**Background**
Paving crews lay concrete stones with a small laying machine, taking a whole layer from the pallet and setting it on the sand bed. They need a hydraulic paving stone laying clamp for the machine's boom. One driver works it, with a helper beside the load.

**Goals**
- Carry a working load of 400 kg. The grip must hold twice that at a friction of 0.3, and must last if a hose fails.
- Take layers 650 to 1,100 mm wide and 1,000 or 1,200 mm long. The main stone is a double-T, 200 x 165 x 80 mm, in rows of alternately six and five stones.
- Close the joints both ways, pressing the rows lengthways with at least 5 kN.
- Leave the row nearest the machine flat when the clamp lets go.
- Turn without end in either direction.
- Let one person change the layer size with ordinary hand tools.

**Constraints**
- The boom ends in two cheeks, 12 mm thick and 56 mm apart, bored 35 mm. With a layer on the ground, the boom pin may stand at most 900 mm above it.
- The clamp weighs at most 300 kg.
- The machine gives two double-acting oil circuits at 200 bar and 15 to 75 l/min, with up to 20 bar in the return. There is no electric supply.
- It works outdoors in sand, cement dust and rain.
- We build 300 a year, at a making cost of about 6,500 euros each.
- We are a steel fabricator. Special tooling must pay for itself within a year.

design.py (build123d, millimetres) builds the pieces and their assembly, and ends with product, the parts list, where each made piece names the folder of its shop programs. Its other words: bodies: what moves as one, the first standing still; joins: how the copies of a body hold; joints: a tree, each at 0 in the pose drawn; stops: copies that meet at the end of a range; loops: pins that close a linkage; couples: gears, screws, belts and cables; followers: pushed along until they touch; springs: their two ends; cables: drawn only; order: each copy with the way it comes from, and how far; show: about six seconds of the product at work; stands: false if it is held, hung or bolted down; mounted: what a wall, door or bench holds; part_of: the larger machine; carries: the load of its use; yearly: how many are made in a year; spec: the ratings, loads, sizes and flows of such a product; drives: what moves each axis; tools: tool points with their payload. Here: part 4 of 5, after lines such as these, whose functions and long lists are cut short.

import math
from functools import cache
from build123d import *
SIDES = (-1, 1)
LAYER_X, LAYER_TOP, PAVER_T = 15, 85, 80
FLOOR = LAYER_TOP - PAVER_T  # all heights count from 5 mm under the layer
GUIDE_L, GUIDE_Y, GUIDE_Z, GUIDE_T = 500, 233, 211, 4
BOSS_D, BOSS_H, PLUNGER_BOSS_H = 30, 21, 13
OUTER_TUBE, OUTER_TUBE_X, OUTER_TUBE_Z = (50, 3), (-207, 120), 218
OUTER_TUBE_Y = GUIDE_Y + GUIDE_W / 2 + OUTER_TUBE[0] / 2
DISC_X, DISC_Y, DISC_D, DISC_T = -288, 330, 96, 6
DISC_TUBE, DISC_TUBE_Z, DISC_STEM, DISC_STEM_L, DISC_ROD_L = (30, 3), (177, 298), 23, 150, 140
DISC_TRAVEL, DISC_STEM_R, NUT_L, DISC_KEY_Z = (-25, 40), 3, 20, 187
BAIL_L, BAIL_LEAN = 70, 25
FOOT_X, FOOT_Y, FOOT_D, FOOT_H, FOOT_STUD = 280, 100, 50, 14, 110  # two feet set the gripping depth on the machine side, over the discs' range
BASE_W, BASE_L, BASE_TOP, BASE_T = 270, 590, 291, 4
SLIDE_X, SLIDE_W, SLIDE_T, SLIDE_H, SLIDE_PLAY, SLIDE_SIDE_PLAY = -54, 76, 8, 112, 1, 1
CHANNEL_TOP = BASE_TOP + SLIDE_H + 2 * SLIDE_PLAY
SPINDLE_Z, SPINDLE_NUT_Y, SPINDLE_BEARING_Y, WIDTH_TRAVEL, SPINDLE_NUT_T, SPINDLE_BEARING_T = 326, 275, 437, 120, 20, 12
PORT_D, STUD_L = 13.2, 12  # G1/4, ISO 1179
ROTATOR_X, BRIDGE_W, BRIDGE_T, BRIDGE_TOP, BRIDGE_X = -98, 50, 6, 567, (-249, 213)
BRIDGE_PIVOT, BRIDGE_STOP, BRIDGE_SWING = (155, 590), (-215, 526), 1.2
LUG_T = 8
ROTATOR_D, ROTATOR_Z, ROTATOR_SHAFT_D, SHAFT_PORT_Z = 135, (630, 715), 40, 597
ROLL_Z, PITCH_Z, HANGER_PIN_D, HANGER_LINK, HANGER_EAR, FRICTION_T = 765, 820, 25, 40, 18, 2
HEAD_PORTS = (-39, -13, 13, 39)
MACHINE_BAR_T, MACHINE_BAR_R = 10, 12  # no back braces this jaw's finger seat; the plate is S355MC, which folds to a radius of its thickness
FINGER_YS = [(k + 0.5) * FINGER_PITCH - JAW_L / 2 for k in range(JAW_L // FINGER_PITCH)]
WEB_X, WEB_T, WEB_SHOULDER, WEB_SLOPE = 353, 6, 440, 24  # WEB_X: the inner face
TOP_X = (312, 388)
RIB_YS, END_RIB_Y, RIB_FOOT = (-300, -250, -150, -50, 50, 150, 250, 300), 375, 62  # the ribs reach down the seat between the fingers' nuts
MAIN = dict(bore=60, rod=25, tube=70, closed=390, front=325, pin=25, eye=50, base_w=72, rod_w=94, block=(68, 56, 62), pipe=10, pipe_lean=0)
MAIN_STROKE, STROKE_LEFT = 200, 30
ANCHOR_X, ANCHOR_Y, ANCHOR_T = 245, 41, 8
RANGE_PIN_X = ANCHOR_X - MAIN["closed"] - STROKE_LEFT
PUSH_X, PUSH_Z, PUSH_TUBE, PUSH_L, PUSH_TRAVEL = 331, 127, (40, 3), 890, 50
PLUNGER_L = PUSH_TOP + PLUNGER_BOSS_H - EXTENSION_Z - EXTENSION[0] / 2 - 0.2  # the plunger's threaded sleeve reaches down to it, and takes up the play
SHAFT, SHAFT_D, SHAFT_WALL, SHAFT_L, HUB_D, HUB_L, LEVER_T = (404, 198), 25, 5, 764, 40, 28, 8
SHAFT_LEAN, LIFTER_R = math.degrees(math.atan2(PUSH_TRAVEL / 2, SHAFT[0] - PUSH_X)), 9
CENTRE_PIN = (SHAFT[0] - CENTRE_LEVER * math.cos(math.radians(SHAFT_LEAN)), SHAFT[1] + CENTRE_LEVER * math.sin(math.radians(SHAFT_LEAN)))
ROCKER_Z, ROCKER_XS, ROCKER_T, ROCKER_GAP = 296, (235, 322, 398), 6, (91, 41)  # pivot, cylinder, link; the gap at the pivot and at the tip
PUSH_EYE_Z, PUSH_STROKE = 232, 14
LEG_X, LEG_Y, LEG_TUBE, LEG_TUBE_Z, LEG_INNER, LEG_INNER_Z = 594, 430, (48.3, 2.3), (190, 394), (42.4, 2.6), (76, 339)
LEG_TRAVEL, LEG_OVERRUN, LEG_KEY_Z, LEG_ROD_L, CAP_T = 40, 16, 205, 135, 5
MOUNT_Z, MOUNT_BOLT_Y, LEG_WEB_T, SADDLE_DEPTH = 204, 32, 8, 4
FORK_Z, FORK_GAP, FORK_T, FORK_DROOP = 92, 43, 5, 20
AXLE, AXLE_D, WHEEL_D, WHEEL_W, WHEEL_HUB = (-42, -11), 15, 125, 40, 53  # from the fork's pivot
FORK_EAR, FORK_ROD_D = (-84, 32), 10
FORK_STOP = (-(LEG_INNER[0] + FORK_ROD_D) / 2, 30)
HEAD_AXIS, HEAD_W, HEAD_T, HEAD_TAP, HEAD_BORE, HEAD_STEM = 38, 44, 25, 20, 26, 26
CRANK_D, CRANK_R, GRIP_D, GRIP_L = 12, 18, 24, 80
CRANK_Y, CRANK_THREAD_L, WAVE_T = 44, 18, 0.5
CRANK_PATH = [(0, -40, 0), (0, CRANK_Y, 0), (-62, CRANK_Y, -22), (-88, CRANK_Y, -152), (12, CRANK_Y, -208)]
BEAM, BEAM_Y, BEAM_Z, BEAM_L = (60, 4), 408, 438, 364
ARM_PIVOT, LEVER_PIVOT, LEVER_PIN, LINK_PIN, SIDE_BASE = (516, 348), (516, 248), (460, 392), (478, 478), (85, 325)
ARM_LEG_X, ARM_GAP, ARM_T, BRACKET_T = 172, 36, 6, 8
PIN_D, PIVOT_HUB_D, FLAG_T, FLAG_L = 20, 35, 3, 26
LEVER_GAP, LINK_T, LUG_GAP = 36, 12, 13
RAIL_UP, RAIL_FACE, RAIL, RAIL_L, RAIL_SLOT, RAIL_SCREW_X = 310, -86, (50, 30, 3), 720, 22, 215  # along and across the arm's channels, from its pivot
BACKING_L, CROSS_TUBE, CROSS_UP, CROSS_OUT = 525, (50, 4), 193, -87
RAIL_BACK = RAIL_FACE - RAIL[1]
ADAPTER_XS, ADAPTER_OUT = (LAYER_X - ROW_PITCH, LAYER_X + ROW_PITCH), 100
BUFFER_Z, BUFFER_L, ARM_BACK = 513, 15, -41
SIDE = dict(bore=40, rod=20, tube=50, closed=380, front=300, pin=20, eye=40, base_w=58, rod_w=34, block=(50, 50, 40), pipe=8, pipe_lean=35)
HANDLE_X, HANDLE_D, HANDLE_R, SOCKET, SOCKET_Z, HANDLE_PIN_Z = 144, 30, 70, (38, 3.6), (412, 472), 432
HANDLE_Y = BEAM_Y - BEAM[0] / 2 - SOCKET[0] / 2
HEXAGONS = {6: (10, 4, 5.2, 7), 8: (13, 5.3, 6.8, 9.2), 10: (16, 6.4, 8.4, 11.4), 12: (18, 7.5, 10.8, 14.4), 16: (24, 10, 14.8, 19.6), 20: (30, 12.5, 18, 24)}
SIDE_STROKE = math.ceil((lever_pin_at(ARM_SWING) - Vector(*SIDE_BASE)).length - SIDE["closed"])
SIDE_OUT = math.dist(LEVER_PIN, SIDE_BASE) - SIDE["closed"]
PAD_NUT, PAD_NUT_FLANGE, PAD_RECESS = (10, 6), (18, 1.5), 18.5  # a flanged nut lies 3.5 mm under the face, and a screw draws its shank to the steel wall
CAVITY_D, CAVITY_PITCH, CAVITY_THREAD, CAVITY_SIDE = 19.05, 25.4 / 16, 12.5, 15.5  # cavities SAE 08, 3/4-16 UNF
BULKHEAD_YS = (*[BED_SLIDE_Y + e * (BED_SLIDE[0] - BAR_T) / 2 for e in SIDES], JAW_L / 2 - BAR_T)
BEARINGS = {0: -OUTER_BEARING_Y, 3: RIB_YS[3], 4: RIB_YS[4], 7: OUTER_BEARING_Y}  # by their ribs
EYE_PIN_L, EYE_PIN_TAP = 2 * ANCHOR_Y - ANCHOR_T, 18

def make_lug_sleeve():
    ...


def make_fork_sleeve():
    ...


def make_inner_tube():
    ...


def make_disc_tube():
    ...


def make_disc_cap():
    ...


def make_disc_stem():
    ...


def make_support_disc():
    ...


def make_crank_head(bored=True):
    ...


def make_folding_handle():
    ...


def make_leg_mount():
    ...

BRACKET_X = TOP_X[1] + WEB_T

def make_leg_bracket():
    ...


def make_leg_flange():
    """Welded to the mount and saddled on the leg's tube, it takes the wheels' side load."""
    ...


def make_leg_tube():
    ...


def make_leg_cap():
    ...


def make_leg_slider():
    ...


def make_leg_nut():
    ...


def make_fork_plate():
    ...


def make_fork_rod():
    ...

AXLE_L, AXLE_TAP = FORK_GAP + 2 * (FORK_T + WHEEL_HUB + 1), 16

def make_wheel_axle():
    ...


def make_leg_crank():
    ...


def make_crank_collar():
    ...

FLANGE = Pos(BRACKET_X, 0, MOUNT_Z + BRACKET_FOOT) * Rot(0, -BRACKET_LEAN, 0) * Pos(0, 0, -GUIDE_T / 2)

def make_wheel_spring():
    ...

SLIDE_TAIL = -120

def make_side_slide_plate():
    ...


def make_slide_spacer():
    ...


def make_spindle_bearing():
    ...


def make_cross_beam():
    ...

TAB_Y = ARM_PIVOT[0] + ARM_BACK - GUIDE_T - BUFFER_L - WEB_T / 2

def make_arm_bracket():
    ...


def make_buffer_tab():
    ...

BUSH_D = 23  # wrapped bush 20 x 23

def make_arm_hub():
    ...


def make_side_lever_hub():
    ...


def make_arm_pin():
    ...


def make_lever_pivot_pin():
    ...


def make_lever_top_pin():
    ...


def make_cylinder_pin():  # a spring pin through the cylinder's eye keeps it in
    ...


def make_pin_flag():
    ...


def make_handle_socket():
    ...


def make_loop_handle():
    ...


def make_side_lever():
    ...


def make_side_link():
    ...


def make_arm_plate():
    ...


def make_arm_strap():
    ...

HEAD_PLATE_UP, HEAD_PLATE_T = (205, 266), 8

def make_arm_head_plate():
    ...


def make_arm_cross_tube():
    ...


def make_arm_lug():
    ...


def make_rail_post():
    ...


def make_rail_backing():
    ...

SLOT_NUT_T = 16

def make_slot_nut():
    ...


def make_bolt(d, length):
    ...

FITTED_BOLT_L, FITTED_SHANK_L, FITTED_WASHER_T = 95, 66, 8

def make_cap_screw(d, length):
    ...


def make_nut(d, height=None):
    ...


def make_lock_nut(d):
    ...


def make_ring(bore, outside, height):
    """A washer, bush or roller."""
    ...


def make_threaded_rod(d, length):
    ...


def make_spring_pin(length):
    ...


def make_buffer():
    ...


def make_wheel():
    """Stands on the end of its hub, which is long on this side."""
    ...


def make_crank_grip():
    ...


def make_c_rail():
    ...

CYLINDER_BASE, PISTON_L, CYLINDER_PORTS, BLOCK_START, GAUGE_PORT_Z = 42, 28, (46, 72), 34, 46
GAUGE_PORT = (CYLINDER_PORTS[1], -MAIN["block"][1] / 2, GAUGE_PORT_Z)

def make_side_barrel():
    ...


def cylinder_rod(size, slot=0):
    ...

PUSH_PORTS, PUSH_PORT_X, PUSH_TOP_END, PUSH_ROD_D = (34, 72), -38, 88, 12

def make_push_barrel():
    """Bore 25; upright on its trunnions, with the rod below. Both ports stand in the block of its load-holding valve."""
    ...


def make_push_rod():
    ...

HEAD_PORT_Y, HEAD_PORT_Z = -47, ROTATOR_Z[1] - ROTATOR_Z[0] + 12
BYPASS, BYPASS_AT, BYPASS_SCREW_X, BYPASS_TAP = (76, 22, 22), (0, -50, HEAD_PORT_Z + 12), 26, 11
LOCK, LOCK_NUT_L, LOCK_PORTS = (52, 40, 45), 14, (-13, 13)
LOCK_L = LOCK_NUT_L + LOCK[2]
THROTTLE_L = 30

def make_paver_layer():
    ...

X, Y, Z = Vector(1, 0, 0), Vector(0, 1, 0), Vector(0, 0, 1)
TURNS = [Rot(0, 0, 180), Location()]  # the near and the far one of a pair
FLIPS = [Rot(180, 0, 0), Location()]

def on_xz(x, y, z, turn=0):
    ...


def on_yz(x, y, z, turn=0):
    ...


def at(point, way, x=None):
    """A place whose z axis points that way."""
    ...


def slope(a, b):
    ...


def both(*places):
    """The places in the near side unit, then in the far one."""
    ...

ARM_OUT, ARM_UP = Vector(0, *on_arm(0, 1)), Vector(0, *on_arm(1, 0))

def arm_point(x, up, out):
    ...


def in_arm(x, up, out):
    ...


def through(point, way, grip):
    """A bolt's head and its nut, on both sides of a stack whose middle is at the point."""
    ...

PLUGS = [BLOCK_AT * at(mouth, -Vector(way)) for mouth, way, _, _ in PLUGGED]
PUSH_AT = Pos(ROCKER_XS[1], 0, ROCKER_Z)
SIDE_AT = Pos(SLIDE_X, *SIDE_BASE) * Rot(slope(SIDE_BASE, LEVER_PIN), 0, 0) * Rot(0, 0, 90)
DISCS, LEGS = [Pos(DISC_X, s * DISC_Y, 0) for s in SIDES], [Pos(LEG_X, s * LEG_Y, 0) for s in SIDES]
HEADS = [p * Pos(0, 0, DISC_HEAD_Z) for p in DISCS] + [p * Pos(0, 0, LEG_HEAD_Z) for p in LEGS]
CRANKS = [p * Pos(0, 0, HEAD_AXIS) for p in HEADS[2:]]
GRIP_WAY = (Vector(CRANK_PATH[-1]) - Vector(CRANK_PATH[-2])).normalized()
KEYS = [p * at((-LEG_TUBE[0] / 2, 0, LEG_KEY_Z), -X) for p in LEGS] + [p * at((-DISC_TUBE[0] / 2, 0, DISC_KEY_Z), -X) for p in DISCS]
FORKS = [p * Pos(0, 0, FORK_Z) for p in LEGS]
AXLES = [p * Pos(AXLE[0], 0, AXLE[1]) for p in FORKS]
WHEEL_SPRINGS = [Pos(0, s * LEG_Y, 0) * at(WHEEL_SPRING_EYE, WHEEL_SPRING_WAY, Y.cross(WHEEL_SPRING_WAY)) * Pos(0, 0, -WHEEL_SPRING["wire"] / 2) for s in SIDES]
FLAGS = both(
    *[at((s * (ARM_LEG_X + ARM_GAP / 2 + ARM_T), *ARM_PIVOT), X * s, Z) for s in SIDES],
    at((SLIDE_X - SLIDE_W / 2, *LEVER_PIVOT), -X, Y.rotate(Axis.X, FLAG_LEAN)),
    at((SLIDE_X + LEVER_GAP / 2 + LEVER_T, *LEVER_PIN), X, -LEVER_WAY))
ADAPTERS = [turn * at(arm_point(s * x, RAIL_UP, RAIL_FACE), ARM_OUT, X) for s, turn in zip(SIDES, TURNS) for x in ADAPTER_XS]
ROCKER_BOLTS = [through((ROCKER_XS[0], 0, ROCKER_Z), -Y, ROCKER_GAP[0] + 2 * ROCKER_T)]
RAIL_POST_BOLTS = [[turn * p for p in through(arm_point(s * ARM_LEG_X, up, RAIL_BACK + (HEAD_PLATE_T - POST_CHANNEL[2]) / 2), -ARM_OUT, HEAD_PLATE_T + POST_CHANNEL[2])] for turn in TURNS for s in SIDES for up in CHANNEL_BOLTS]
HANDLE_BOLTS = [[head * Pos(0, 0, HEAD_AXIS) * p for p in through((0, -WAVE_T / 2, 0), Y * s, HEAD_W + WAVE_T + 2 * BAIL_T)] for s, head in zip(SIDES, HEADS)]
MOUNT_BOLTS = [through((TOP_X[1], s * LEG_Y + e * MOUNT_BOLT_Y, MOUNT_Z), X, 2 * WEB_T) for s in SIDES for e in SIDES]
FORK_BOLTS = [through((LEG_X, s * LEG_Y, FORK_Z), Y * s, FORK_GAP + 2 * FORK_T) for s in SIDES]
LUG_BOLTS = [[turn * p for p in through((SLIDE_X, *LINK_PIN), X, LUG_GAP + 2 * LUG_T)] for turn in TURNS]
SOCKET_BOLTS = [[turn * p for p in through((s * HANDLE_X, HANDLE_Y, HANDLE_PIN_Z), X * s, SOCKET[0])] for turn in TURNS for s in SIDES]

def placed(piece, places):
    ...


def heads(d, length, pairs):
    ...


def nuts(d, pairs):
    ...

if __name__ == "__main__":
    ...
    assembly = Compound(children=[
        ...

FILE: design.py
        *placed(make_bolt(8, 20), through((ROCKER_XS[1], 0, PUSH_EYE_Z), -Y, EYE_PIN_L + 2 * ANCHOR_T)),  # Eye screw, thread lock
        *heads(8, 120, ROCKER_BOLTS),  # Rocker bolt
        *nuts(8, ROCKER_BOLTS),  # Rocker nut
        PUSH_AT * make_push_barrel(),  # Push-off cylinder barrel-1
        PUSH_AT * make_push_rod(),  # Push-off cylinder rod-1

        *placed(make_inner_tube(), [on_yz(DISC_X + DISC_TUBE[0] / 2, s * OUTER_TUBE_Y, OUTER_TUBE_Z) for s in SIDES]),  # Support beam
        *placed(make_disc_tube(), [p * Pos(0, 0, DISC_TUBE_Z[0]) for p in DISCS]),  # Support tube
        *placed(make_disc_cap(), [p * Pos(0, 0, DISC_TUBE_Z[1]) for p in DISCS]),  # Support cap
        *placed(make_disc_stem(), [p * Pos(0, 0, LAYER_TOP + DISC_T) for p in DISCS]),  # Support stem
        *placed(make_support_disc(), [p * Pos(0, 0, LAYER_TOP) for p in DISCS]),  # Support disc
        *placed(make_threaded_rod(12, DISC_ROD_L), [p * Pos(0, 0, HEAD_TAP) for p in HEADS[:2]]),  # Support spindle
        *placed(make_crank_head(), HEADS),  # Crank head
        *placed(make_threaded_rod(6, 8), [p * at((0, -14, HEAD_TAP / 2), -Y) for p in HEADS]),  # Head set screw, thread lock
        *placed(make_lock_nut(12), [p * at((0, 0, -CAP_T - 0.4), -Z) for p in HEADS]),  # Spindle collar, thread lock
        *placed(make_folding_handle(), [p * Pos(0, -WAVE_T / 2, HEAD_AXIS) * Rot(0, 90 + BAIL_LEAN, 0) for p in HEADS[:2]]),  # Folding handle
        *placed(make_ring(13, 24, WAVE_T), [p * at((0, -HEAD_W / 2, HEAD_AXIS), -Y) for p in HEADS[:2]]),  # Handle wave washer
        *heads(12, 70, HANDLE_BOLTS),  # Handle bolt
        *nuts(12, HANDLE_BOLTS),  # Handle nut

        *placed(make_leg_mount(), [on_yz(TOP_X[1] + WEB_T / 2, s * LEG_Y, MOUNT_Z) for s in SIDES]),  # Leg mount
        *heads(12, 25, MOUNT_BOLTS),  # Mount bolt, thread lock
        *placed(make_nut(12), [nut for _, nut in MOUNT_BOLTS]),  # Mount nut
        *placed(make_leg_bracket(), [on_xz(BRACKET_X, s * LEG_Y, MOUNT_Z) for s in SIDES]),  # Leg bracket
        *placed(make_leg_flange(), [Pos(0, s * LEG_Y, 0) * FLANGE for s in SIDES]),  # Leg flange
        *placed(make_leg_tube(), [p * Pos(0, 0, LEG_TUBE_Z[0]) for p in LEGS]),  # Leg tube
        *placed(make_leg_cap(), [p * Pos(0, 0, LEG_TUBE_Z[1]) for p in LEGS]),  # Leg cap
        *placed(make_leg_slider(), [p * Pos(0, 0, LEG_INNER_Z[0]) for p in LEGS]),  # Leg slider
        *placed(make_leg_nut(), [p * Pos(0, 0, LEG_INNER_Z[1]) for p in LEGS]),  # Leg nut
        *placed(make_nut(6), KEYS),  # Key nut
        *placed(make_cap_screw(6, 12), [p * Pos(0, 0, HEXAGONS[6][2]) for p in KEYS]),  # Key screw, thread lock
        *placed(make_threaded_rod(12, LEG_ROD_L), [p * Pos(0, 0, HEAD_TAP) for p in HEADS[2:]]),  # Leg spindle
        *placed(make_leg_crank(), CRANKS),  # Leg crank
        *placed(make_crank_collar(), [p * at((0, HEAD_W / 2, 0), Y) for p in CRANKS]),  # Crank collar
        *placed(make_ring(13, 24, WAVE_T), [p * at((0, -HEAD_W / 2, 0), -Y) for p in CRANKS]),  # Crank wave washer
        *placed(make_lock_nut(12), [p * at((0, -HEAD_W / 2 - WAVE_T, 0), -Y) for p in CRANKS]),  # Crank nut
        *placed(make_crank_grip(), [p * at(CRANK_PATH[-1], GRIP_WAY) for p in CRANKS]),  # Crank grip
        *placed(make_fork_plate(), [p * on_xz(0, s * (FORK_GAP + FORK_T) / 2, 0) for p in FORKS for s in SIDES]),  # Fork plate
        *placed(make_fork_rod(), [p * on_xz(x, 0, z) for p in FORKS for x, z in (FORK_STOP, FORK_EAR)]),  # Fork rod
        *placed(make_fork_sleeve(), [p * on_xz(0, 0, 0) for p in FORKS]),  # Fork sleeve
        *heads(10, 65, FORK_BOLTS),  # Fork bolt
        *nuts(10, FORK_BOLTS),  # Fork nut
        *placed(make_wheel_axle(), [p * on_xz(0, 0, 0) for p in AXLES]),  # Wheel axle
        *placed(make_wheel(), [p * at((0, s * (AXLE_L / 2 - WHEEL_HUB - 0.5), 0), Y * s) for p in AXLES for s in SIDES]),  # Wheel
        *placed(make_ring(8.4, 24, 2), [p * at((0, s * AXLE_L / 2, 0), Y * s) for p in AXLES for s in SIDES]),  # Wheel washer

        *placed(make_bolt(8, 12), [p * at((0, s * (AXLE_L / 2 + 2), 0), Y * s) for p in AXLES for s in SIDES]),  # Wheel screw, thread lock
        *placed(make_wheel_spring(), WHEEL_SPRINGS),  # Wheel spring

        *placed(make_side_slide_plate(), both(*[on_yz(SLIDE_X + s * (SLIDE_W - SLIDE_T) / 2, *LEVER_PIVOT) for s in SIDES])),  # Side slide plate
        *placed(make_slide_spacer(), both(on_xz(SLIDE_X, SLIDE_TAIL + 15, (BASE_TOP + CHANNEL_TOP) / 2))),  # Slide spacer
        *placed(make_cross_beam(), both(on_yz(0, BEAM_Y, BEAM_Z))),  # Cross beam
        *placed(make_arm_bracket(), both(*[on_yz(s * ARM_LEG_X, *ARM_PIVOT) for s in SIDES])),  # Arm bracket
        *placed(make_arm_hub(), both(*[on_yz(s * ARM_LEG_X, *ARM_PIVOT) for s in SIDES])),  # Arm hub
        *placed(make_buffer_tab(), both(*[on_xz(s * ARM_LEG_X, TAB_Y, BUFFER_Z) for s in SIDES])),  # Buffer tab
        *placed(make_buffer(), both(*[at((s * ARM_LEG_X, TAB_Y + WEB_T / 2, BUFFER_Z), Y) for s in SIDES])),  # Arm buffer
        *placed(make_spindle_bearing(), both(on_xz(0, SPINDLE_BEARING_Y, SPINDLE_Z))),  # Spindle bearing
        *placed(make_bolt(16, 300), both(at((0, SPINDLE_BEARING_Y + SPINDLE_BEARING_T / 2 + 0.2, SPINDLE_Z), Y))),  # Width spindle
        *placed(make_lock_nut(16), both(at((0, SPINDLE_BEARING_Y - SPINDLE_BEARING_T / 2 - 0.2, SPINDLE_Z), -Y))),  # Width collar
        *placed(make_handle_socket(), both(*[Pos(s * HANDLE_X, HANDLE_Y, SOCKET_Z[0]) for s in SIDES])),  # Handle socket
        *placed(make_loop_handle(), both(Pos(0, HANDLE_Y, SOCKET_Z[0]))),  # Loop handle
        *heads(8, 50, SOCKET_BOLTS),  # Socket bolt
        *nuts(8, SOCKET_BOLTS),  # Socket nut
        *placed(make_side_lever(), both(*[on_yz(SLIDE_X + s * (LEVER_GAP + LEVER_T) / 2, *LEVER_PIVOT, slope(LEVER_PIVOT, LEVER_PIN)) for s in SIDES])),  # Side lever
        *placed(make_side_lever_hub(), both(on_yz(SLIDE_X, *LEVER_PIVOT))),  # Side lever hub
        *placed(make_ring(PIN_D, BUSH_D, 25), both(*[on_yz(x - 12.5, *p) for x, p in ((-ARM_LEG_X, ARM_PIVOT), (ARM_LEG_X, ARM_PIVOT), (SLIDE_X - 16, LEVER_PIVOT), (SLIDE_X + 16, LEVER_PIVOT))])),  # Pivot bush
        *placed(make_side_link(), both(on_yz(SLIDE_X, *LEVER_PIN, slope(LEVER_PIN, LINK_PIN)))),  # Side link
        *placed(make_pin_flag(), FLAGS),  # Pin flag
        *placed(make_bolt(6, 10), [p * Pos(FLAG_L, 0, FLAG_T) for p in FLAGS]),  # Flag screw, thread lock
        *placed(make_arm_pin(), FLAGS[0:2] + FLAGS[4:6]),  # Arm pin
        *placed(make_lever_pivot_pin(), FLAGS[2::4]),  # Lever pivot pin
        *placed(make_lever_top_pin(), FLAGS[3::4]),  # Lever top pin
        *placed(make_cylinder_pin(), both(SIDE_AT * at((0, 0, 0), Y, Z))),  # Cylinder pin
        *placed(make_spring_pin(SIDE["eye"]), both(SIDE_AT)),  # Cylinder spring pin
        *placed(make_side_barrel(), both(SIDE_AT)),  # Side cylinder barrel
        *placed(cylinder_rod(SIDE, LUG_GAP), both(SIDE_AT * Pos(SIDE_OUT, 0, 0))),  # Side cylinder rod
        *placed(make_arm_plate(), both(*[on_yz(s * ARM_LEG_X + e * (ARM_GAP + ARM_T) / 2, *ARM_PIVOT) for s in SIDES for e in SIDES])),  # Arm plate
        *placed(make_arm_strap(), both(*[on_xz(s * ARM_LEG_X, ARM_PIVOT[0] + u, z) for s in SIDES for u, z in ((28 + GUIDE_T / 2, ARM_PIVOT[1] + 42), (ARM_BACK - GUIDE_T / 2, BUFFER_Z))])),  # Arm strap
        *placed(make_arm_head_plate(), both(*[at(arm_point(s * ARM_LEG_X, sum(HEAD_PLATE_UP) / 2, RAIL_BACK + HEAD_PLATE_T / 2), -ARM_OUT, X) for s in SIDES])),  # Arm head plate
        *placed(make_arm_cross_tube(), both(in_arm(0, CROSS_UP, CROSS_OUT))),  # Arm cross tube
        *placed(make_arm_lug(), both(*[on_yz(SLIDE_X + s * (LUG_GAP + LUG_T) / 2, *LINK_PIN) for s in SIDES])),  # Arm lug
        *placed(make_lug_sleeve(), both(on_yz(SLIDE_X, *LINK_PIN))),  # Lug sleeve
        *heads(12, 45, LUG_BOLTS),  # Lug bolt
        *nuts(12, LUG_BOLTS),  # Lug nut
        *placed(make_rail_post(), both(*[at(arm_point(s * ARM_LEG_X, RAIL_UP - RAIL[0] / 2, RAIL_BACK), ARM_UP, X) for s in SIDES])),  # Rail post
        *heads(10, 25, RAIL_POST_BOLTS),  # Rail post bolt
        *nuts(10, RAIL_POST_BOLTS),  # Rail post nut
        *placed(make_rail_backing(), both(in_arm(0, RAIL_UP, RAIL_BACK - RAIL[1] / 2))),  # Rail backing
        *placed(make_c_rail(), [turn * in_arm(s * LAYER_X, RAIL_UP, RAIL_FACE - RAIL[1] / 2) * flip for s, turn, flip in zip(SIDES, TURNS, FLIPS)]),  # C-rail
        *placed(make_bolt(10, 20), both(*[at(arm_point(s * RAIL_SCREW_X, RAIL_UP, RAIL_BACK + RAIL[2]), ARM_OUT) for s in SIDES])),  # Rail screw
        *placed(make_lock_nut(10), both(*[at(arm_point(s * RAIL_SCREW_X, RAIL_UP, RAIL_BACK - RAIL[2]), -ARM_OUT) for s in SIDES])),  # Rail nut
        *placed(make_slot_nut(), [p * Pos(0, 0, -RAIL[2] - SLOT_NUT_T) for p in ADAPTERS]),  # Slot nut
        *placed(make_ring(17, 40, 4), ADAPTERS),  # Adapter washer
        *placed(make_nut(16), [p * Pos(0, 0, 4) for p in ADAPTERS]),  # Adapter nut
        *placed(make_bolt(16, 110), [p * Pos(0, 0, ADAPTER_OUT - HEXAGONS[16][1]) for p in ADAPTERS]),  # Shift adapter

        Pos(LAYER_X, 0, FLOOR) * make_paver_layer(),  # Paver layer-1
    ])
    assembly.move(Pos(0, 0, -FLOOR))


# ---------------------------------------------------------------- product

def up(point):
    """A point of the clamp, with its height over the floor."""
    return [round(v, 3) for v in Vector(point) - Z * FLOOR]


def copy(name, *numbers):
    return [f"{name}-{n}" for n in numbers or (1,)]


def share(k, *names, each=1):
    """The copies that belong to the k-th of a pair (0: near, 1: far), where each of the two has so many."""
    return [f"{name}-{k * each + n + 1}" for name in names for n in range(each)]


def put(copies, way=None, travel=150):
    return {"put": copies, **({"from": [round(v, 5) for v in Vector(way)], "travel": travel} if way is not None else {})}


def led(copies, *moves):
    """A step whose way in has corners; the moves are listed from its place outward."""
    return {"put": copies, "path": [[round(v, 3) for v in move] for move in moves]}


def singly(copies, way, travel=150):
    return [put([c], way, travel) for c in copies]


def way_of(place):
    return Plane(place).z_dir


def screwed(name, places, travel, first=1):
    """Steps that bring each copy in along its own axis."""
    return [put(copy(name, first + n), way_of(place), travel) for n, place in enumerate(places)]


def bolted(name, pairs, travel, numbers=None, off=25):
    """Steps for bolts and their nuts."""
    return [step for n in numbers or range(1, len(pairs) + 1) for step in (put(copy(name + " bolt", n), way_of(pairs[n - 1][0]), travel), put(copy(name + " nut", n), way_of(pairs[n - 1][1]), off))]


def group(name, steps, way, travel=150):
    return [{"group": name, "steps": steps}, put(["@" + name], way, travel)]


def welds(copies, *others):
    return [[a, b, "weld"] for a in copies for b in others]


def hinge(name, on, moves, point, axis, **more):
    return {"name": name, "type": "hinge", "on": on, "moves": moves, "at": up(point), "axis": [round(v, 5) for v in axis], **more}


def slide(name, on, moves, point, axis, travel, **more):
    return {**hinge(name, on, moves, point, axis, **more), "type": "slide", "range": list(travel)}


def loop(a, b, point, axis, **more):
    return {"between": [a, b], "at": up(point), "axis": list(axis), **more}


def thread(male, d, pitch, start, end):
    return {"male": male, "d": d, "pitch": pitch, "from": list(start), "to": list(end)}


def port(start, way, depth=STUD_L + 2, male=False):
    return thread(male, PORT_D, 1.337, start, Vector(start) + Vector(way) * depth)


def made(material, *names, finish="#c9b268 zinc steel"):
    return {name: {"folder": name.lower().replace(" ", "_").replace("-", "_"), "material": material, "finish": finish} for name in names}


def bought(what, *names, **more):
    return {name: {"bought": what, **more} for name in names}


PLATE, TUBE, BRIGHT = "structural steel S355", "mild steel S235", "zinc steel"
MAIN_NAME = "hydraulic cylinder 60/25 x 200, 200 bar, with pilot-operated check valve 4.5:1 and gauge port"
SIDE_NAME = f"hydraulic cylinder 40/20 x {SIDE_STROKE}, 200 bar, cushioned, fork end"
PUSH_NAME = f"hydraulic cylinder 25/{PUSH_ROD_D} x {PUSH_STROKE}, 200 bar, on trunnions, with load-holding valve"
ROTATOR_NAME = "hydraulic rotator 1 t with vane motor, endless, 700 N m at 200 bar, two oil passages"
DRAWBAR_NAME = "drawbar spring 9 x 62, 60 N/mm, preloaded 1.3 kN"
CARTRIDGE_THREAD = [thread(True, CAVITY_D, CAVITY_PITCH, (0, 0, 0), (0, 0, 1.5 - CAVITY_THREAD))]
STUD = port((0, 0, 0), -Z, STUD_L, True)

PIECES = {
    **made(PLATE, "Guide trough", "Guide divider", "Guide lid", "Base plate", "Channel wall", "Channel lid", "Channel strip", "Spindle nut", "Front portal", "Hose eye", "Rear portal", "Tower roof", "Tower cheek",
           "Valve floor", "Valve tray", "Gauge bracket", "Spring lug", "Chain lug", "Bridge cheek", "Bridge side", "Bridge top", "Shaft socket", "Spring bar", "Chain bar",
           "Bed jaw bar", "Bed jaw back", "Bed jaw shelf", "Jaw bulkhead", "Range bar", "Machine jaw bar", "Machine jaw web", "Machine jaw top", "Jaw end wall", "Jaw rib", "End rib", "Anchor plate",
           "Post plate", "Tail lug", "Hold-down tail", "Centre lever", "Rocker link", "Rocker", "Support cap", "Support disc", "Leg mount", "Leg bracket", "Leg flange", "Leg cap", "Fork plate",
           "Side slide plate", "Slide spacer", "Arm bracket", "Buffer tab", "Spindle bearing", "Side lever", "Side link", "Pin flag", "Arm plate", "Arm strap", "Arm head plate", "Arm lug", "Rail post",
           "Spring bolt boss", "Plunger boss", "Push-off shaft", "Bearing boss", "Lever hub", "Support stem", "Leg nut", "Chain stud", "Fork rod", "Wheel axle", "Arm hub", "Side lever hub",
           "Bed slide", "Machine slide", "Spindle tie", "Cross beam", "Arm cross tube"),
    **made(TUBE, "Perforated tube", "Spring pilot", "Push-off bar", "Bar extension", "Support beam", "Support tube", "Leg tube", "Leg slider", "Handle socket", "Rail backing"),
    **made(PLATE, "Bridge sleeve", "Link sleeve", "Tip sleeve", "Rocker sleeve", "Eye pin", "Fork sleeve", "Lug sleeve", "Crank head", "Crank collar", "Folding handle", "Leg crank", "Slot nut", "Pin socket", "Brake sleeve", finish=BRIGHT),
    **made(TUBE, "Loop handle", finish=BRIGHT),
    **made("alloy steel 42CrMo4", "Hanger pin", "Range pin", "Anchor pin", "Cylinder pin", finish=BRIGHT),
    **made("alloy steel 42CrMo4", "Arm pin", "Lever pivot pin", "Lever top pin"),
    **made("case-hardening steel 16MnCr5", "Post sleeve", finish=BRIGHT),
    **made("wear steel 450 HB", "Lifting lever"),
    **made(PLATE, "Hanger link", finish="black paint"),
    **made("spring steel", "Finger", finish="blackened steel"),
    **made("spring steel", "Push-off spring", "Wheel spring", finish=BRIGHT),
    **made("PA6", "Slide pad", finish="white plastic"),
    **made("aluminium 7075-T6", "Valve manifold", finish="aluminium"),
    **bought("ISO4017 M6x10", "Flag screw, thread lock"),
    **bought("ISO4017 M8x12", "Wheel screw, thread lock", "Pad screw, thread lock"),
    **bought("ISO4017 M8x16", "Tray screw, thread lock", "Manifold screw, thread lock"),
    **bought("ISO4017 M8x20", "Chain screw, thread lock", "Eye screw, thread lock"),
    **bought("ISO4017 M8x30", "Link bolt"),
    **bought("ISO4017 M8x50", "Socket bolt"),
    **bought("ISO4017 M8x65", "Post bolt"),
    **bought("ISO4017 M8x120", "Rocker bolt"),
    **bought("ISO4017 M10x20", "Rail screw"),
    **bought("ISO4017 M10x25", "Tail bolt", "Rail post bolt"),
    **bought("ISO4017 M10x30", "Finger bolt", "Drawbar bolt"),
    **bought("ISO4017 M10x65", "Fork bolt"),
    **bought("ISO4017 M12x25", "Mount bolt, thread lock"),
    **bought("ISO4017 M12x45", "Lug bolt"),
    **bought("ISO4017 M12x70", "Handle bolt"),
    **bought("ISO4017 M16x40", "Stop screw, thread lock"),
    **bought("ISO4017 M16x100", "Bridge bolt"),
    **bought("ISO4017 M16x110", "Shift adapter"),
    **bought("ISO4017 M16x300", "Width spindle"),
    **bought("ISO4026 M6x8", "Head set screw, thread lock"),
    **bought("DIN137 M12", "Crank wave washer", "Handle wave washer"),
    **bought("ISO4762 M6x12", "Key screw, thread lock"),
    **bought("ISO4762 M6x30", "Bypass screw, thread lock"),
    **bought("ISO4032 M6", "Key nut"),  # the nuts in these four lines are bare, and are welded on before plating
    **bought("ISO4032 M8", "Tray nut"),
    **bought("ISO4032 M12", "Mount nut"),
    **bought("ISO4032 M16", "Stop nut"),
    **bought("ISO7040 M8", "Post nut", "Link nut", "Rocker nut", "Socket nut"),
    **bought("ISO7040 M10", "Finger nut", "Tail nut", "Rail post nut", "Drawbar nut", "Rail nut", "Fork nut"),
    **bought("ISO7040 M12", "Handle nut", "Crank nut", "Lug nut", "Spindle collar, thread lock"),
    **bought("ISO7040 M16", "Bridge nut", "Shaft nut", "Width collar"),
    **bought("ISO4032 M16", "Adapter nut", "Foot lock nut"),
    **bought("ISO4032 M20", "Brake nut"),
    **bought("ISO4035 M20", "Brake lock nut"),
    **bought("ISO7089 M10", "Drawbar washer", "Stud washer"),
    **bought(f"ROD M12x{DISC_ROD_L}", "Support spindle"),
    **bought(f"ROD M12x{LEG_ROD_L}", "Leg spindle"),
    **bought("flanged insert nut M8 for plastics, knurled shank 10 x 6", "Pad nut", material="steel", finish=BRIGHT, threads=[thread(False, 8, 1.25, (0, 0, 0), (0, 0, PAD_NUT[1] + PAD_NUT_FLANGE[1]))]),
    **bought("large washer ISO 7093 8.4 x 24 x 2", "Wheel washer", material="steel", finish=BRIGHT),
    **bought("heavy washer DIN 7349 8.4 x 21 x 4", "Chain washer", material="steel", finish=BRIGHT),
    **bought("heavy washer DIN 7349 17 x 40 x 4", "Adapter washer", material="steel", finish=BRIGHT),
    **bought("heavy washer DIN 7349 21 x 44 x 8", "Brake washer", material="steel", finish=BRIGHT),
    **bought("washer DIN 7989 17.5 x 30 x 8", "Shaft washer", material="steel", finish=BRIGHT),
    **bought(f"fitted bolt DIN 7968 M16 x {FITTED_BOLT_L}, shank 17", "Shaft bolt", material="steel", finish=BRIGHT, threads=[thread(True, 16, 2, (0, 0, -FITTED_SHANK_L), (0, 0, -FITTED_BOLT_L))]),
    **bought(f"steel machine foot M16 x {FOOT_STUD}, fixed base {FOOT_D}, 1000 kg", "Depth foot", material="steel", finish=BRIGHT, threads=[thread(True, 16, 2, (0, 0, FOOT_H), (0, 0, FOOT_H + FOOT_STUD))]),
    **bought("disc spring DIN 2093 A, 40 x 20.4 x 2.25, 6500 N", "Brake disc spring", material="spring steel", finish="blackened steel"),
    **bought("friction washer 25.5 x 44 x 2, bronze", "Friction washer", material="phosphor bronze", finish="bronze"),
    **bought("wrapped bush 20 x 23 x 25", "Pivot bush", material="steel", finish="bronze"),
    **bought("wrapped composite bush 25 x 28 x 20", "Shaft bush", material="steel", finish="bronze"),
    **bought("spring pin ISO 8752 8 x 40", "Hub spring pin", "Cylinder spring pin", material="spring steel", finish="blackened steel"),
    **bought("linch pin clip 6 x 42, DIN 11023", "Range linch pin", "Anchor linch pin", material="steel", finish=BRIGHT),
    **bought("linch pin clip 6 x 42, DIN 11023", "Range linch ring", "Anchor linch ring", material="spring steel", finish=BRIGHT, flexible=True),
    **bought("linch pin clip 4.5 x 42, DIN 11023", "Chain linch pin", material="steel", finish=BRIGHT),
    **bought("linch pin clip 4.5 x 42, DIN 11023", "Chain linch ring", material="spring steel", finish=BRIGHT, flexible=True),
    **bought("cam-action index plunger M20x1.5, pin 14", "Spring bolt", material="steel", finish=BRIGHT, threads=[thread(True, 20, 1.5, (0, 0, 0), (0, 0, 1 - BOSS_H))]),
    **bought("index plunger M12x1.5, pin 6", "Spring plunger", material="steel", finish=BRIGHT, threads=[thread(True, 12, 1.5, (0, 0, 0), (0, 0, -PLUNGER_L))]),
    **bought("rubber buffer 25 x 15, stud M6", "Arm buffer", material="rubber NR", finish="black rubber", threads=[thread(True, 6, 1, (0, 0, 0), (0, 0, -10))]),
    **bought("hollow rubber buffer 50 x 34, bore 14", "Stop roller", material="rubber NR", finish="black rubber"),
    **bought("polyamide wheel 125 x 40, plain bore 15, 250 kg", "Wheel", material="PA6", finish="white plastic", grams=380),
    **bought("push-on grip 24 x 80 for 12 mm rod", "Crank grip", material="rubber EPDM", finish="black rubber"),
    **bought("mounting channel 50 x 30 x 3, hot-dip galvanised, cut to 720", "C-rail", material="steel", finish="#c4c8cc zinc steel"),
    **bought("link chain DIN5685-C 6 x 42, 9 links, 225 kg", "Chain", material="steel", finish="blackened steel"),
    **bought(DRAWBAR_NAME, "Suspension spring", "Drawbar", material="spring steel", finish="black paint"),
    **bought(MAIN_NAME, "Main cylinder barrel", material="steel", finish="black paint", grams=5900, threads=[port((x, 0, MAIN["block"][2]), -Z) for x in CYLINDER_PORTS] + [port(GAUGE_PORT, Y)]),
    **bought(MAIN_NAME, "Main cylinder rod", material="steel", finish="chrome", grams=2700),
    **bought(SIDE_NAME, "Side cylinder barrel", material="steel", finish="black paint", grams=2800, threads=[port((x, 0, SIDE["block"][2]), -Z) for x in CYLINDER_PORTS]),
    **bought(SIDE_NAME, "Side cylinder rod", material="steel", finish="chrome", grams=1200),
    **bought(PUSH_NAME, "Push-off cylinder barrel", material="steel", finish="black paint", grams=900, threads=[port((PUSH_PORT_X, 0, z), X) for z in PUSH_PORTS]),
    **bought(PUSH_NAME, "Push-off cylinder rod", material="steel", finish="chrome", grams=400),
    **bought(ROTATOR_NAME, "Rotator housing", material="steel", finish="black paint", grams=8500, threads=[port((x, HEAD_PORT_Y - 12, HEAD_PORT_Z), Y) for x in HEAD_PORTS]
             + [thread(False, 6, 1, Vector(BYPASS_AT) + X * s * BYPASS_SCREW_X, Vector(BYPASS_AT) + X * s * BYPASS_SCREW_X - Z * BYPASS_TAP) for s in SIDES]),
    **bought(ROTATOR_NAME, "Rotator shaft", material="steel", finish="steel", grams=3500, threads=[port((s * 28, 0, SHAFT_PORT_Z - ROTATOR_Z[0]), -X * s) for s in SIDES]),
    **bought("flange-on bypass flow regulator, 25 l/min out of 75, both ways, 250 bar", "Bypass valve", material="steel", finish=BRIGHT),
    **bought("double pilot-operated check valve G1/4 on swivel studs, with shock relief at 200 bar", "Lock valve", material="steel", finish=BRIGHT,
             threads=[port((x, 0, 0), -Z, STUD_L, True) for x in LOCK_PORTS] + [port((x, 0, LOCK_L), -Z) for x in LOCK_PORTS]),
    **bought("in-line flow regulator G1/4, 3.3 l/min, free reverse flow, 250 bar", "Rotator throttle", material="steel", finish=BRIGHT, threads=[STUD, port((0, 0, THROTTLE_L), -Z)]),
    **bought("hydraulic hose end 10L on stud G1/4, 315 bar", "Hose end", material="steel", finish=BRIGHT, threads=[STUD]),
    **bought("hydraulic hose elbow 10L, swivel on stud G1/4, 315 bar", "Hose elbow", material="steel", finish=BRIGHT, threads=[STUD]),
    **bought("hydraulic hose elbow 10L, long drop, swivel on stud G1/4, 315 bar", "Long hose elbow", material="steel", finish=BRIGHT, threads=[STUD]),
    **bought("screw plug G1/4 with seal, 400 bar", "Gallery plug", material="steel", finish=BRIGHT, threads=[STUD]),
    **bought("sequence valve cartridge SAE 08-2, vented, with reverse check, 20 to 210 bar", "Sequence valve", material="steel", finish=BRIGHT, threads=CARTRIDGE_THREAD),
    **bought("relief valve cartridge SAE 08-2, side to nose, shut the other way, 20 to 210 bar", "Relief valve", material="steel", finish=BRIGHT, threads=CARTRIDGE_THREAD),
    **bought("flow regulator cartridge SAE 08-2, pressure-compensated, 0.4 l/min, 210 bar", "Flow regulator", material="steel", finish=BRIGHT, threads=CARTRIDGE_THREAD),
    **bought("sequence valve cartridge SAE 08-3, external pilot, vented, with reverse check, 20 to 210 bar", "Release valve", material="steel", finish=BRIGHT, threads=CARTRIDGE_THREAD),
    **bought("glycerine pressure gauge 63, 250 bar, back entry G1/4", "Pressure gauge", material="stainless steel", finish="stainless steel", grams=220, threads=[port((0, 0, 0), -Z, 16, True)]),
    **bought("gauge union G1/4 with hose end, 315 bar", "Gauge union", material="steel", finish=BRIGHT, threads=[port((0, 0, 0), Z, 14)]),
    **bought("layer of 28 double-T concrete pavers 200 x 165 x 80", "Paver layer", material="concrete", finish="#9a9995 paint", grams=145000, prop=True),
}

TAPPED = {
    "Spindle nut": [thread(False, 16, 2, (0, 0, -SPINDLE_NUT_T / 2), (0, 0, SPINDLE_NUT_T / 2))],
    "Machine jaw bar": [thread(False, 16, 2, (FOOT_X - WEB_X, -MACHINE_BAR_T, s * FOOT_Y), (FOOT_X - WEB_X, 0, s * FOOT_Y)) for s in SIDES],
    "Slot nut": [thread(False, 16, 2, (0, 0, 0), (0, 0, SLOT_NUT_T))],
    "Support stem": [thread(False, 12, 1.75, (0, 0, DISC_STEM_L - NUT_L), (0, 0, DISC_STEM_L))],
    "Leg nut": [thread(False, 12, 1.75, (0, 0, -NUT_L), (0, 0, 0))],
    "Crank head": [thread(False, 12, 1.75, (0, 0, 0), (0, 0, HEAD_TAP + 3)), thread(False, 6, 1, (0, -HEAD_STEM / 2, HEAD_TAP / 2), (0, -6, HEAD_TAP / 2))],
    "Leg crank": [thread(True, CRANK_D, 1.75, CRANK_PATH[0], Vector(CRANK_PATH[0]) + Y * CRANK_THREAD_L)],
}
for name, threads in TAPPED.items():
    PIECES[name]["threads"] = threads

RIBS = share(0, "Jaw rib", each=len(RIB_YS)) + copy("End rib", 1, 2)
BRAKE_PARTS = ("Brake washer", "Brake disc spring", "Brake nut", "Brake lock nut")
BULKHEADS = share(0, "Jaw bulkhead", each=2 * len(BULKHEAD_YS))
CARTRIDGES = copy("Sequence valve", 1, 2, 3) + copy("Relief valve", 1, 2) + share(0, "Flow regulator", "Release valve")
BODIES = {
    "boom": copy("Pin socket", 1, 2) + copy("Friction washer", 1, 2) + share(0, "Hanger pin", *BRAKE_PARTS),
    "hanger": copy("Hanger link"),
    "rotator": share(0, "Rotator housing", "Bypass valve", "Lock valve", "Brake sleeve") + share(0, "Bypass screw, thread lock", "Rotator throttle", each=2) + copy("Hose elbow", 1, 2, 3, 4)
    + copy("Friction washer", 3, 4) + share(1, "Hanger pin", *BRAKE_PARTS),
    "bridge": share(0, "Rotator shaft", "Bridge top", "Spring bar", "Chain bar", "Shaft bolt", "Shaft washer", "Shaft nut") + copy("Shaft socket", 1, 2, 3) + copy("Hose end", 5, 6)
    + share(0, "Bridge side", "Drawbar", "Drawbar washer", "Drawbar bolt", "Drawbar nut", "Chain stud", "Stud washer", "Chain linch pin", "Chain linch ring", each=2),
    # Chains, springs and lower drawbars hang between two bodies, and are counted with the frame
    "frame": share(0, "Base plate", "Channel lid", "Channel strip", "Spindle tie", "Front portal", "Hose eye", "Rear portal", "Tower roof", "Valve floor", "Valve tray", "Valve manifold",
                   "Gauge bracket", "Pressure gauge", "Gauge union", "Main cylinder barrel", "Machine jaw bar", "Machine jaw web", "Machine jaw top", "Eye pin")
    + share(0, "Guide trough", "Guide divider", "Guide lid", "Stop nut", "Stop screw, thread lock", "Perforated tube", "Channel wall", "Spindle nut", "Tower cheek", "Spring lug", "Chain lug", "Bridge cheek",
            "Bridge sleeve", "Bridge bolt", "Bridge nut", "Suspension spring", "Chain", "Machine slide", "Jaw end wall", "Anchor plate", "Depth foot", "Foot lock nut", "Spring pilot", "Push-off spring",
            "Support beam", "Support tube", "Support cap", "Leg mount", "Leg bracket", "Leg flange", "Leg tube", "Leg cap", "Wheel spring", each=2)
    + share(0, "Spring bolt boss", "Spring bolt", "Tray screw, thread lock", "Tray nut", "Manifold screw, thread lock", "Long hose elbow", "Bearing boss", "Shaft bush",
            "Mount bolt, thread lock", "Mount nut", "Key nut", "Key screw, thread lock", each=4)
    + share(0, "Gallery plug", each=len(PLUGS)) + share(0, "Slide pad", "Pad screw, thread lock", "Pad nut", each=8) + RIBS + CARTRIDGES
    + share(1, "Drawbar", "Drawbar washer", "Drawbar bolt", "Drawbar nut", each=2) + share(0, "Chain washer", "Chain screw, thread lock", "Eye screw, thread lock", each=2)
    + share(1, "Finger", "Finger bolt", "Finger nut", each=len(FINGER_YS)) + copy("Hose end", 1, 2, 7) + copy("Hose elbow", *range(5, 11)),
    "bed jaw": share(0, "Bed jaw bar", "Bed jaw back", "Bed jaw shelf", "Main cylinder rod") + share(0, "Bed slide", "Range bar", each=2) + BULKHEADS
    + share(0, "Finger", "Finger bolt", "Finger nut", each=len(FINGER_YS)),
    "range pin": share(0, "Range pin", "Range linch pin", "Range linch ring"),
    "anchor pin": share(0, "Anchor pin", "Anchor linch pin", "Anchor linch ring"),
    "push-off bar": copy("Push-off bar") + share(0, "Bar extension", "Plunger boss", "Spring plunger", "Stop roller", "Tail lug", "Hold-down tail", "Tail bolt", "Tail nut", each=2)
    + share(0, "Post plate", "Post sleeve", "Post bolt", "Post nut", each=4),
    "push-off shaft": share(0, "Push-off shaft", "Centre lever") + copy("Lifting lever", 1, 2) + share(0, "Lever hub", "Hub spring pin", each=3),
    "rocker": copy("Rocker", 1, 2) + share(0, "Tip sleeve", "Rocker sleeve", "Rocker bolt", "Rocker nut") + share(4, "Post bolt", "Post nut"),
    "rocker link": copy("Rocker link", 1, 2) + share(0, "Link sleeve", "Link bolt", "Link nut"),
    "push-off barrel": copy("Push-off cylinder barrel") + copy("Hose end", 3, 4),
    "push-off rod": copy("Push-off cylinder rod"),
    "layer": copy("Paver layer"),
}

LAYER_DROP = 150
EMPTY = {"layer": LAYER_DROP}  # some axes reach the ends of their range only when the layer is out
PUSH_LINK_AT, PUSH_EYE_AT = (ROCKER_XS[2], 0, ROCKER_Z), (ROCKER_XS[1], 0, PUSH_EYE_Z)
JOINTS = [
    hinge("hanger pitch", "boom", "hanger", (ROTATOR_X, 0, PITCH_Z), Y, range=[-30, 30], holds_by=["Friction washer-1", "Hanger link-1"]),
    hinge("hanger roll", "hanger", "rotator", (ROTATOR_X, 0, ROLL_Z), X, range=[-30, 30], holds_by=["Friction washer-3", "Hanger link-1"]),
    hinge("rotation", "rotator", "bridge", (ROTATOR_X, 0, ROTATOR_Z[0]), Z),
    # The bridge nods on its springs. The crossed chains hang just slack, and catch the frame if the bridge's pivot bolt fails
    hinge("suspension", "bridge", "frame", (BRIDGE_PIVOT[0], 0, BRIDGE_PIVOT[1]), Y, range=[-BRIDGE_SWING, BRIDGE_SWING]),
    # What is set by a pin in a row of holes (rotator, both jaws, the cylinder's anchor, disc beams, bar extensions, rail posts) or is clamped by a screw
    # (rails, adapters, tails, depth feet) stands at the setting for this layer, and is not listed as a joint
    slide("main clamp", "frame", "bed jaw", (RANGE_PIN_X, 0, GUIDE_Z), -X, (-STROKE_LEFT, MAIN_STROKE - STROKE_LEFT), after=EMPTY),
    hinge("range pin", "bed jaw", "range pin", (RANGE_PIN_X, 0, GUIDE_Z), Y),
    hinge("anchor pin", "frame", "anchor pin", (ANCHOR_X, 0, GUIDE_Z), Y),
    slide("push-off", "frame", "push-off bar", (PUSH_X, 0, PUSH_Z), -Z, (0, PUSH_TRAVEL)),
    hinge("push-off lever", "frame", "push-off shaft", (SHAFT[0], 0, SHAFT[1]), -Y, range=[0, round(2 * SHAFT_LEAN, 1)], after=EMPTY),
    hinge("rocker", "frame", "rocker", (ROCKER_XS[0], 0, ROCKER_Z), Y),
    hinge("rocker link", "rocker", "rocker link", PUSH_LINK_AT, Y),
    hinge("push-off barrel", "rocker", "push-off barrel", (ROCKER_XS[1], 0, ROCKER_Z), Y),
    slide("push-off rod", "push-off barrel", "push-off rod", PUSH_EYE_AT, Z, (0, PUSH_STROKE)),
    # The layer has no guide: the fingers hold it by friction, and it drops out when they open
    slide("layer", "frame", "layer", (LAYER_X, 0, LAYER_TOP), -Z, (0, LAYER_DROP), comes_out=True, holds_by=["Finger-12", "Paver layer-1"]),
]
LOOPS = [
    loop("rocker link", "push-off shaft", (CENTRE_PIN[0], 0, CENTRE_PIN[1]), Y),
    loop("push-off rod", "frame", PUSH_EYE_AT, Y),
]
STOPS, COUPLES, SPRINGS = [], [], []

# The main cylinder pulls 18.7 kN at the relief valve's 80 bar. A side cylinder sees up to 130 bar, which is 16.3 kN on a lever of 41 to 126 mm.
# The speeds are those of 3.3 l/min in the rotator's 0.22 l a turn, of 25 l/min in the main and the two side cylinders, and of the bar lifting.
DRIVES = [
    {"joint": "rotation", "by": ["Rotator housing-1", "Rotator shaft-1"], "rated": 560, "peak": 700, "speed": 90},
    {"joint": "main clamp", "by": ["Main cylinder barrel-1", "Main cylinder rod-1"], "rated": 18700, "peak": 21000, "speed": 170},
    {"joint": "push-off lever", "by": ["Push-off cylinder barrel-1", "Push-off cylinder rod-1"], "rated": 140, "peak": 180, "speed": 120},
]

# All welds are MIG fillets, made in a jig before plating.
JOINS = [
    *welds(copy("Channel wall", 1, 2) + copy("Spindle nut", 1, 2) + share(0, "Spindle tie", "Front portal", "Rear portal"), "Base plate-1"),
    *welds(copy("Spindle nut", 1, 2), "Spindle tie-1"),
    *welds(copy("Channel wall", 1, 2) + copy("Channel strip"), "Channel lid-1"),
    *welds(copy("Hose eye"), "Front portal-1"),
    *welds(copy("Bridge cheek", 1, 2) + share(0, "Front portal", "Rear portal"), "Tower roof-1"),
    *welds(copy("Tower cheek", 1, 2), "Rear portal-1", "Valve floor-1", "Tower roof-1", "Base plate-1"),
    *welds(copy("Tray nut", 1, 2), "Tower cheek-1"), *welds(copy("Tray nut", 3, 4), "Tower cheek-2"),
    *welds(copy("Gauge bracket"), "Guide lid-2"),
    *welds(copy("Bridge side", 1, 2), *copy("Shaft socket", 1, 2, 3), "Bridge top-1", "Spring bar-1", "Chain bar-1"),
    *welds(share(0, "Bed jaw bar", "Bed jaw shelf") + share(0, "Bed slide", "Range bar", each=2), "Bed jaw back-1"),
    *welds(share(0, "Bed slide", "Range bar", each=2), "Bed jaw bar-1", "Bed jaw shelf-1"),
    *welds(BULKHEADS, "Bed jaw bar-1"),
    *welds(copy("Anchor plate", 1, 2), "Machine jaw bar-1"),
    *welds(share(0, "Machine jaw bar", "Machine jaw top") + RIBS + share(0, "Machine slide", "Anchor plate", each=2), "Machine jaw web-1"),
    *welds(RIBS + copy("Jaw end wall", 1, 2), "Machine jaw bar-1", "Machine jaw top-1"),
    *[join for n, rib in enumerate(BEARINGS, 1) for join in ([f"Bearing boss-{n}", RIBS[rib], "weld"], [f"Shaft bush-{n}", f"Bearing boss-{n}", "press"])],
    *welds(copy("Mount nut", 1, 2), "Jaw end wall-1"), *welds(copy("Mount nut", 3, 4), "Jaw end wall-2"),
    *welds(share(0, "Machine slide", "Anchor plate", "Spring pilot", each=2), "Machine jaw top-1"),
    *welds(share(0, "Post plate", each=4) + share(0, "Plunger boss", "Tail lug", each=2), "Push-off bar-1"),
    *welds(copy("Lifting lever", 1), "Lever hub-1"), *welds(copy("Centre lever"), "Lever hub-2"), *welds(copy("Lifting lever", 2), "Lever hub-3"),
    *[[f"Hub spring pin-{n}", "Push-off shaft-1", "press"] for n in (1, 2, 3)],
    # A linch pin lies loose in its hole, and its sprung ring, snapped over the shaft's end, keeps it in
    *[[f"{name} {a}-1", f"{name} {b}-1", "clamp"] for name in ("Range", "Anchor") for a, b in (("linch pin", "pin"), ("linch ring", "linch pin"))],
]

SIDE_STEPS, LEG_STEPS = [], []
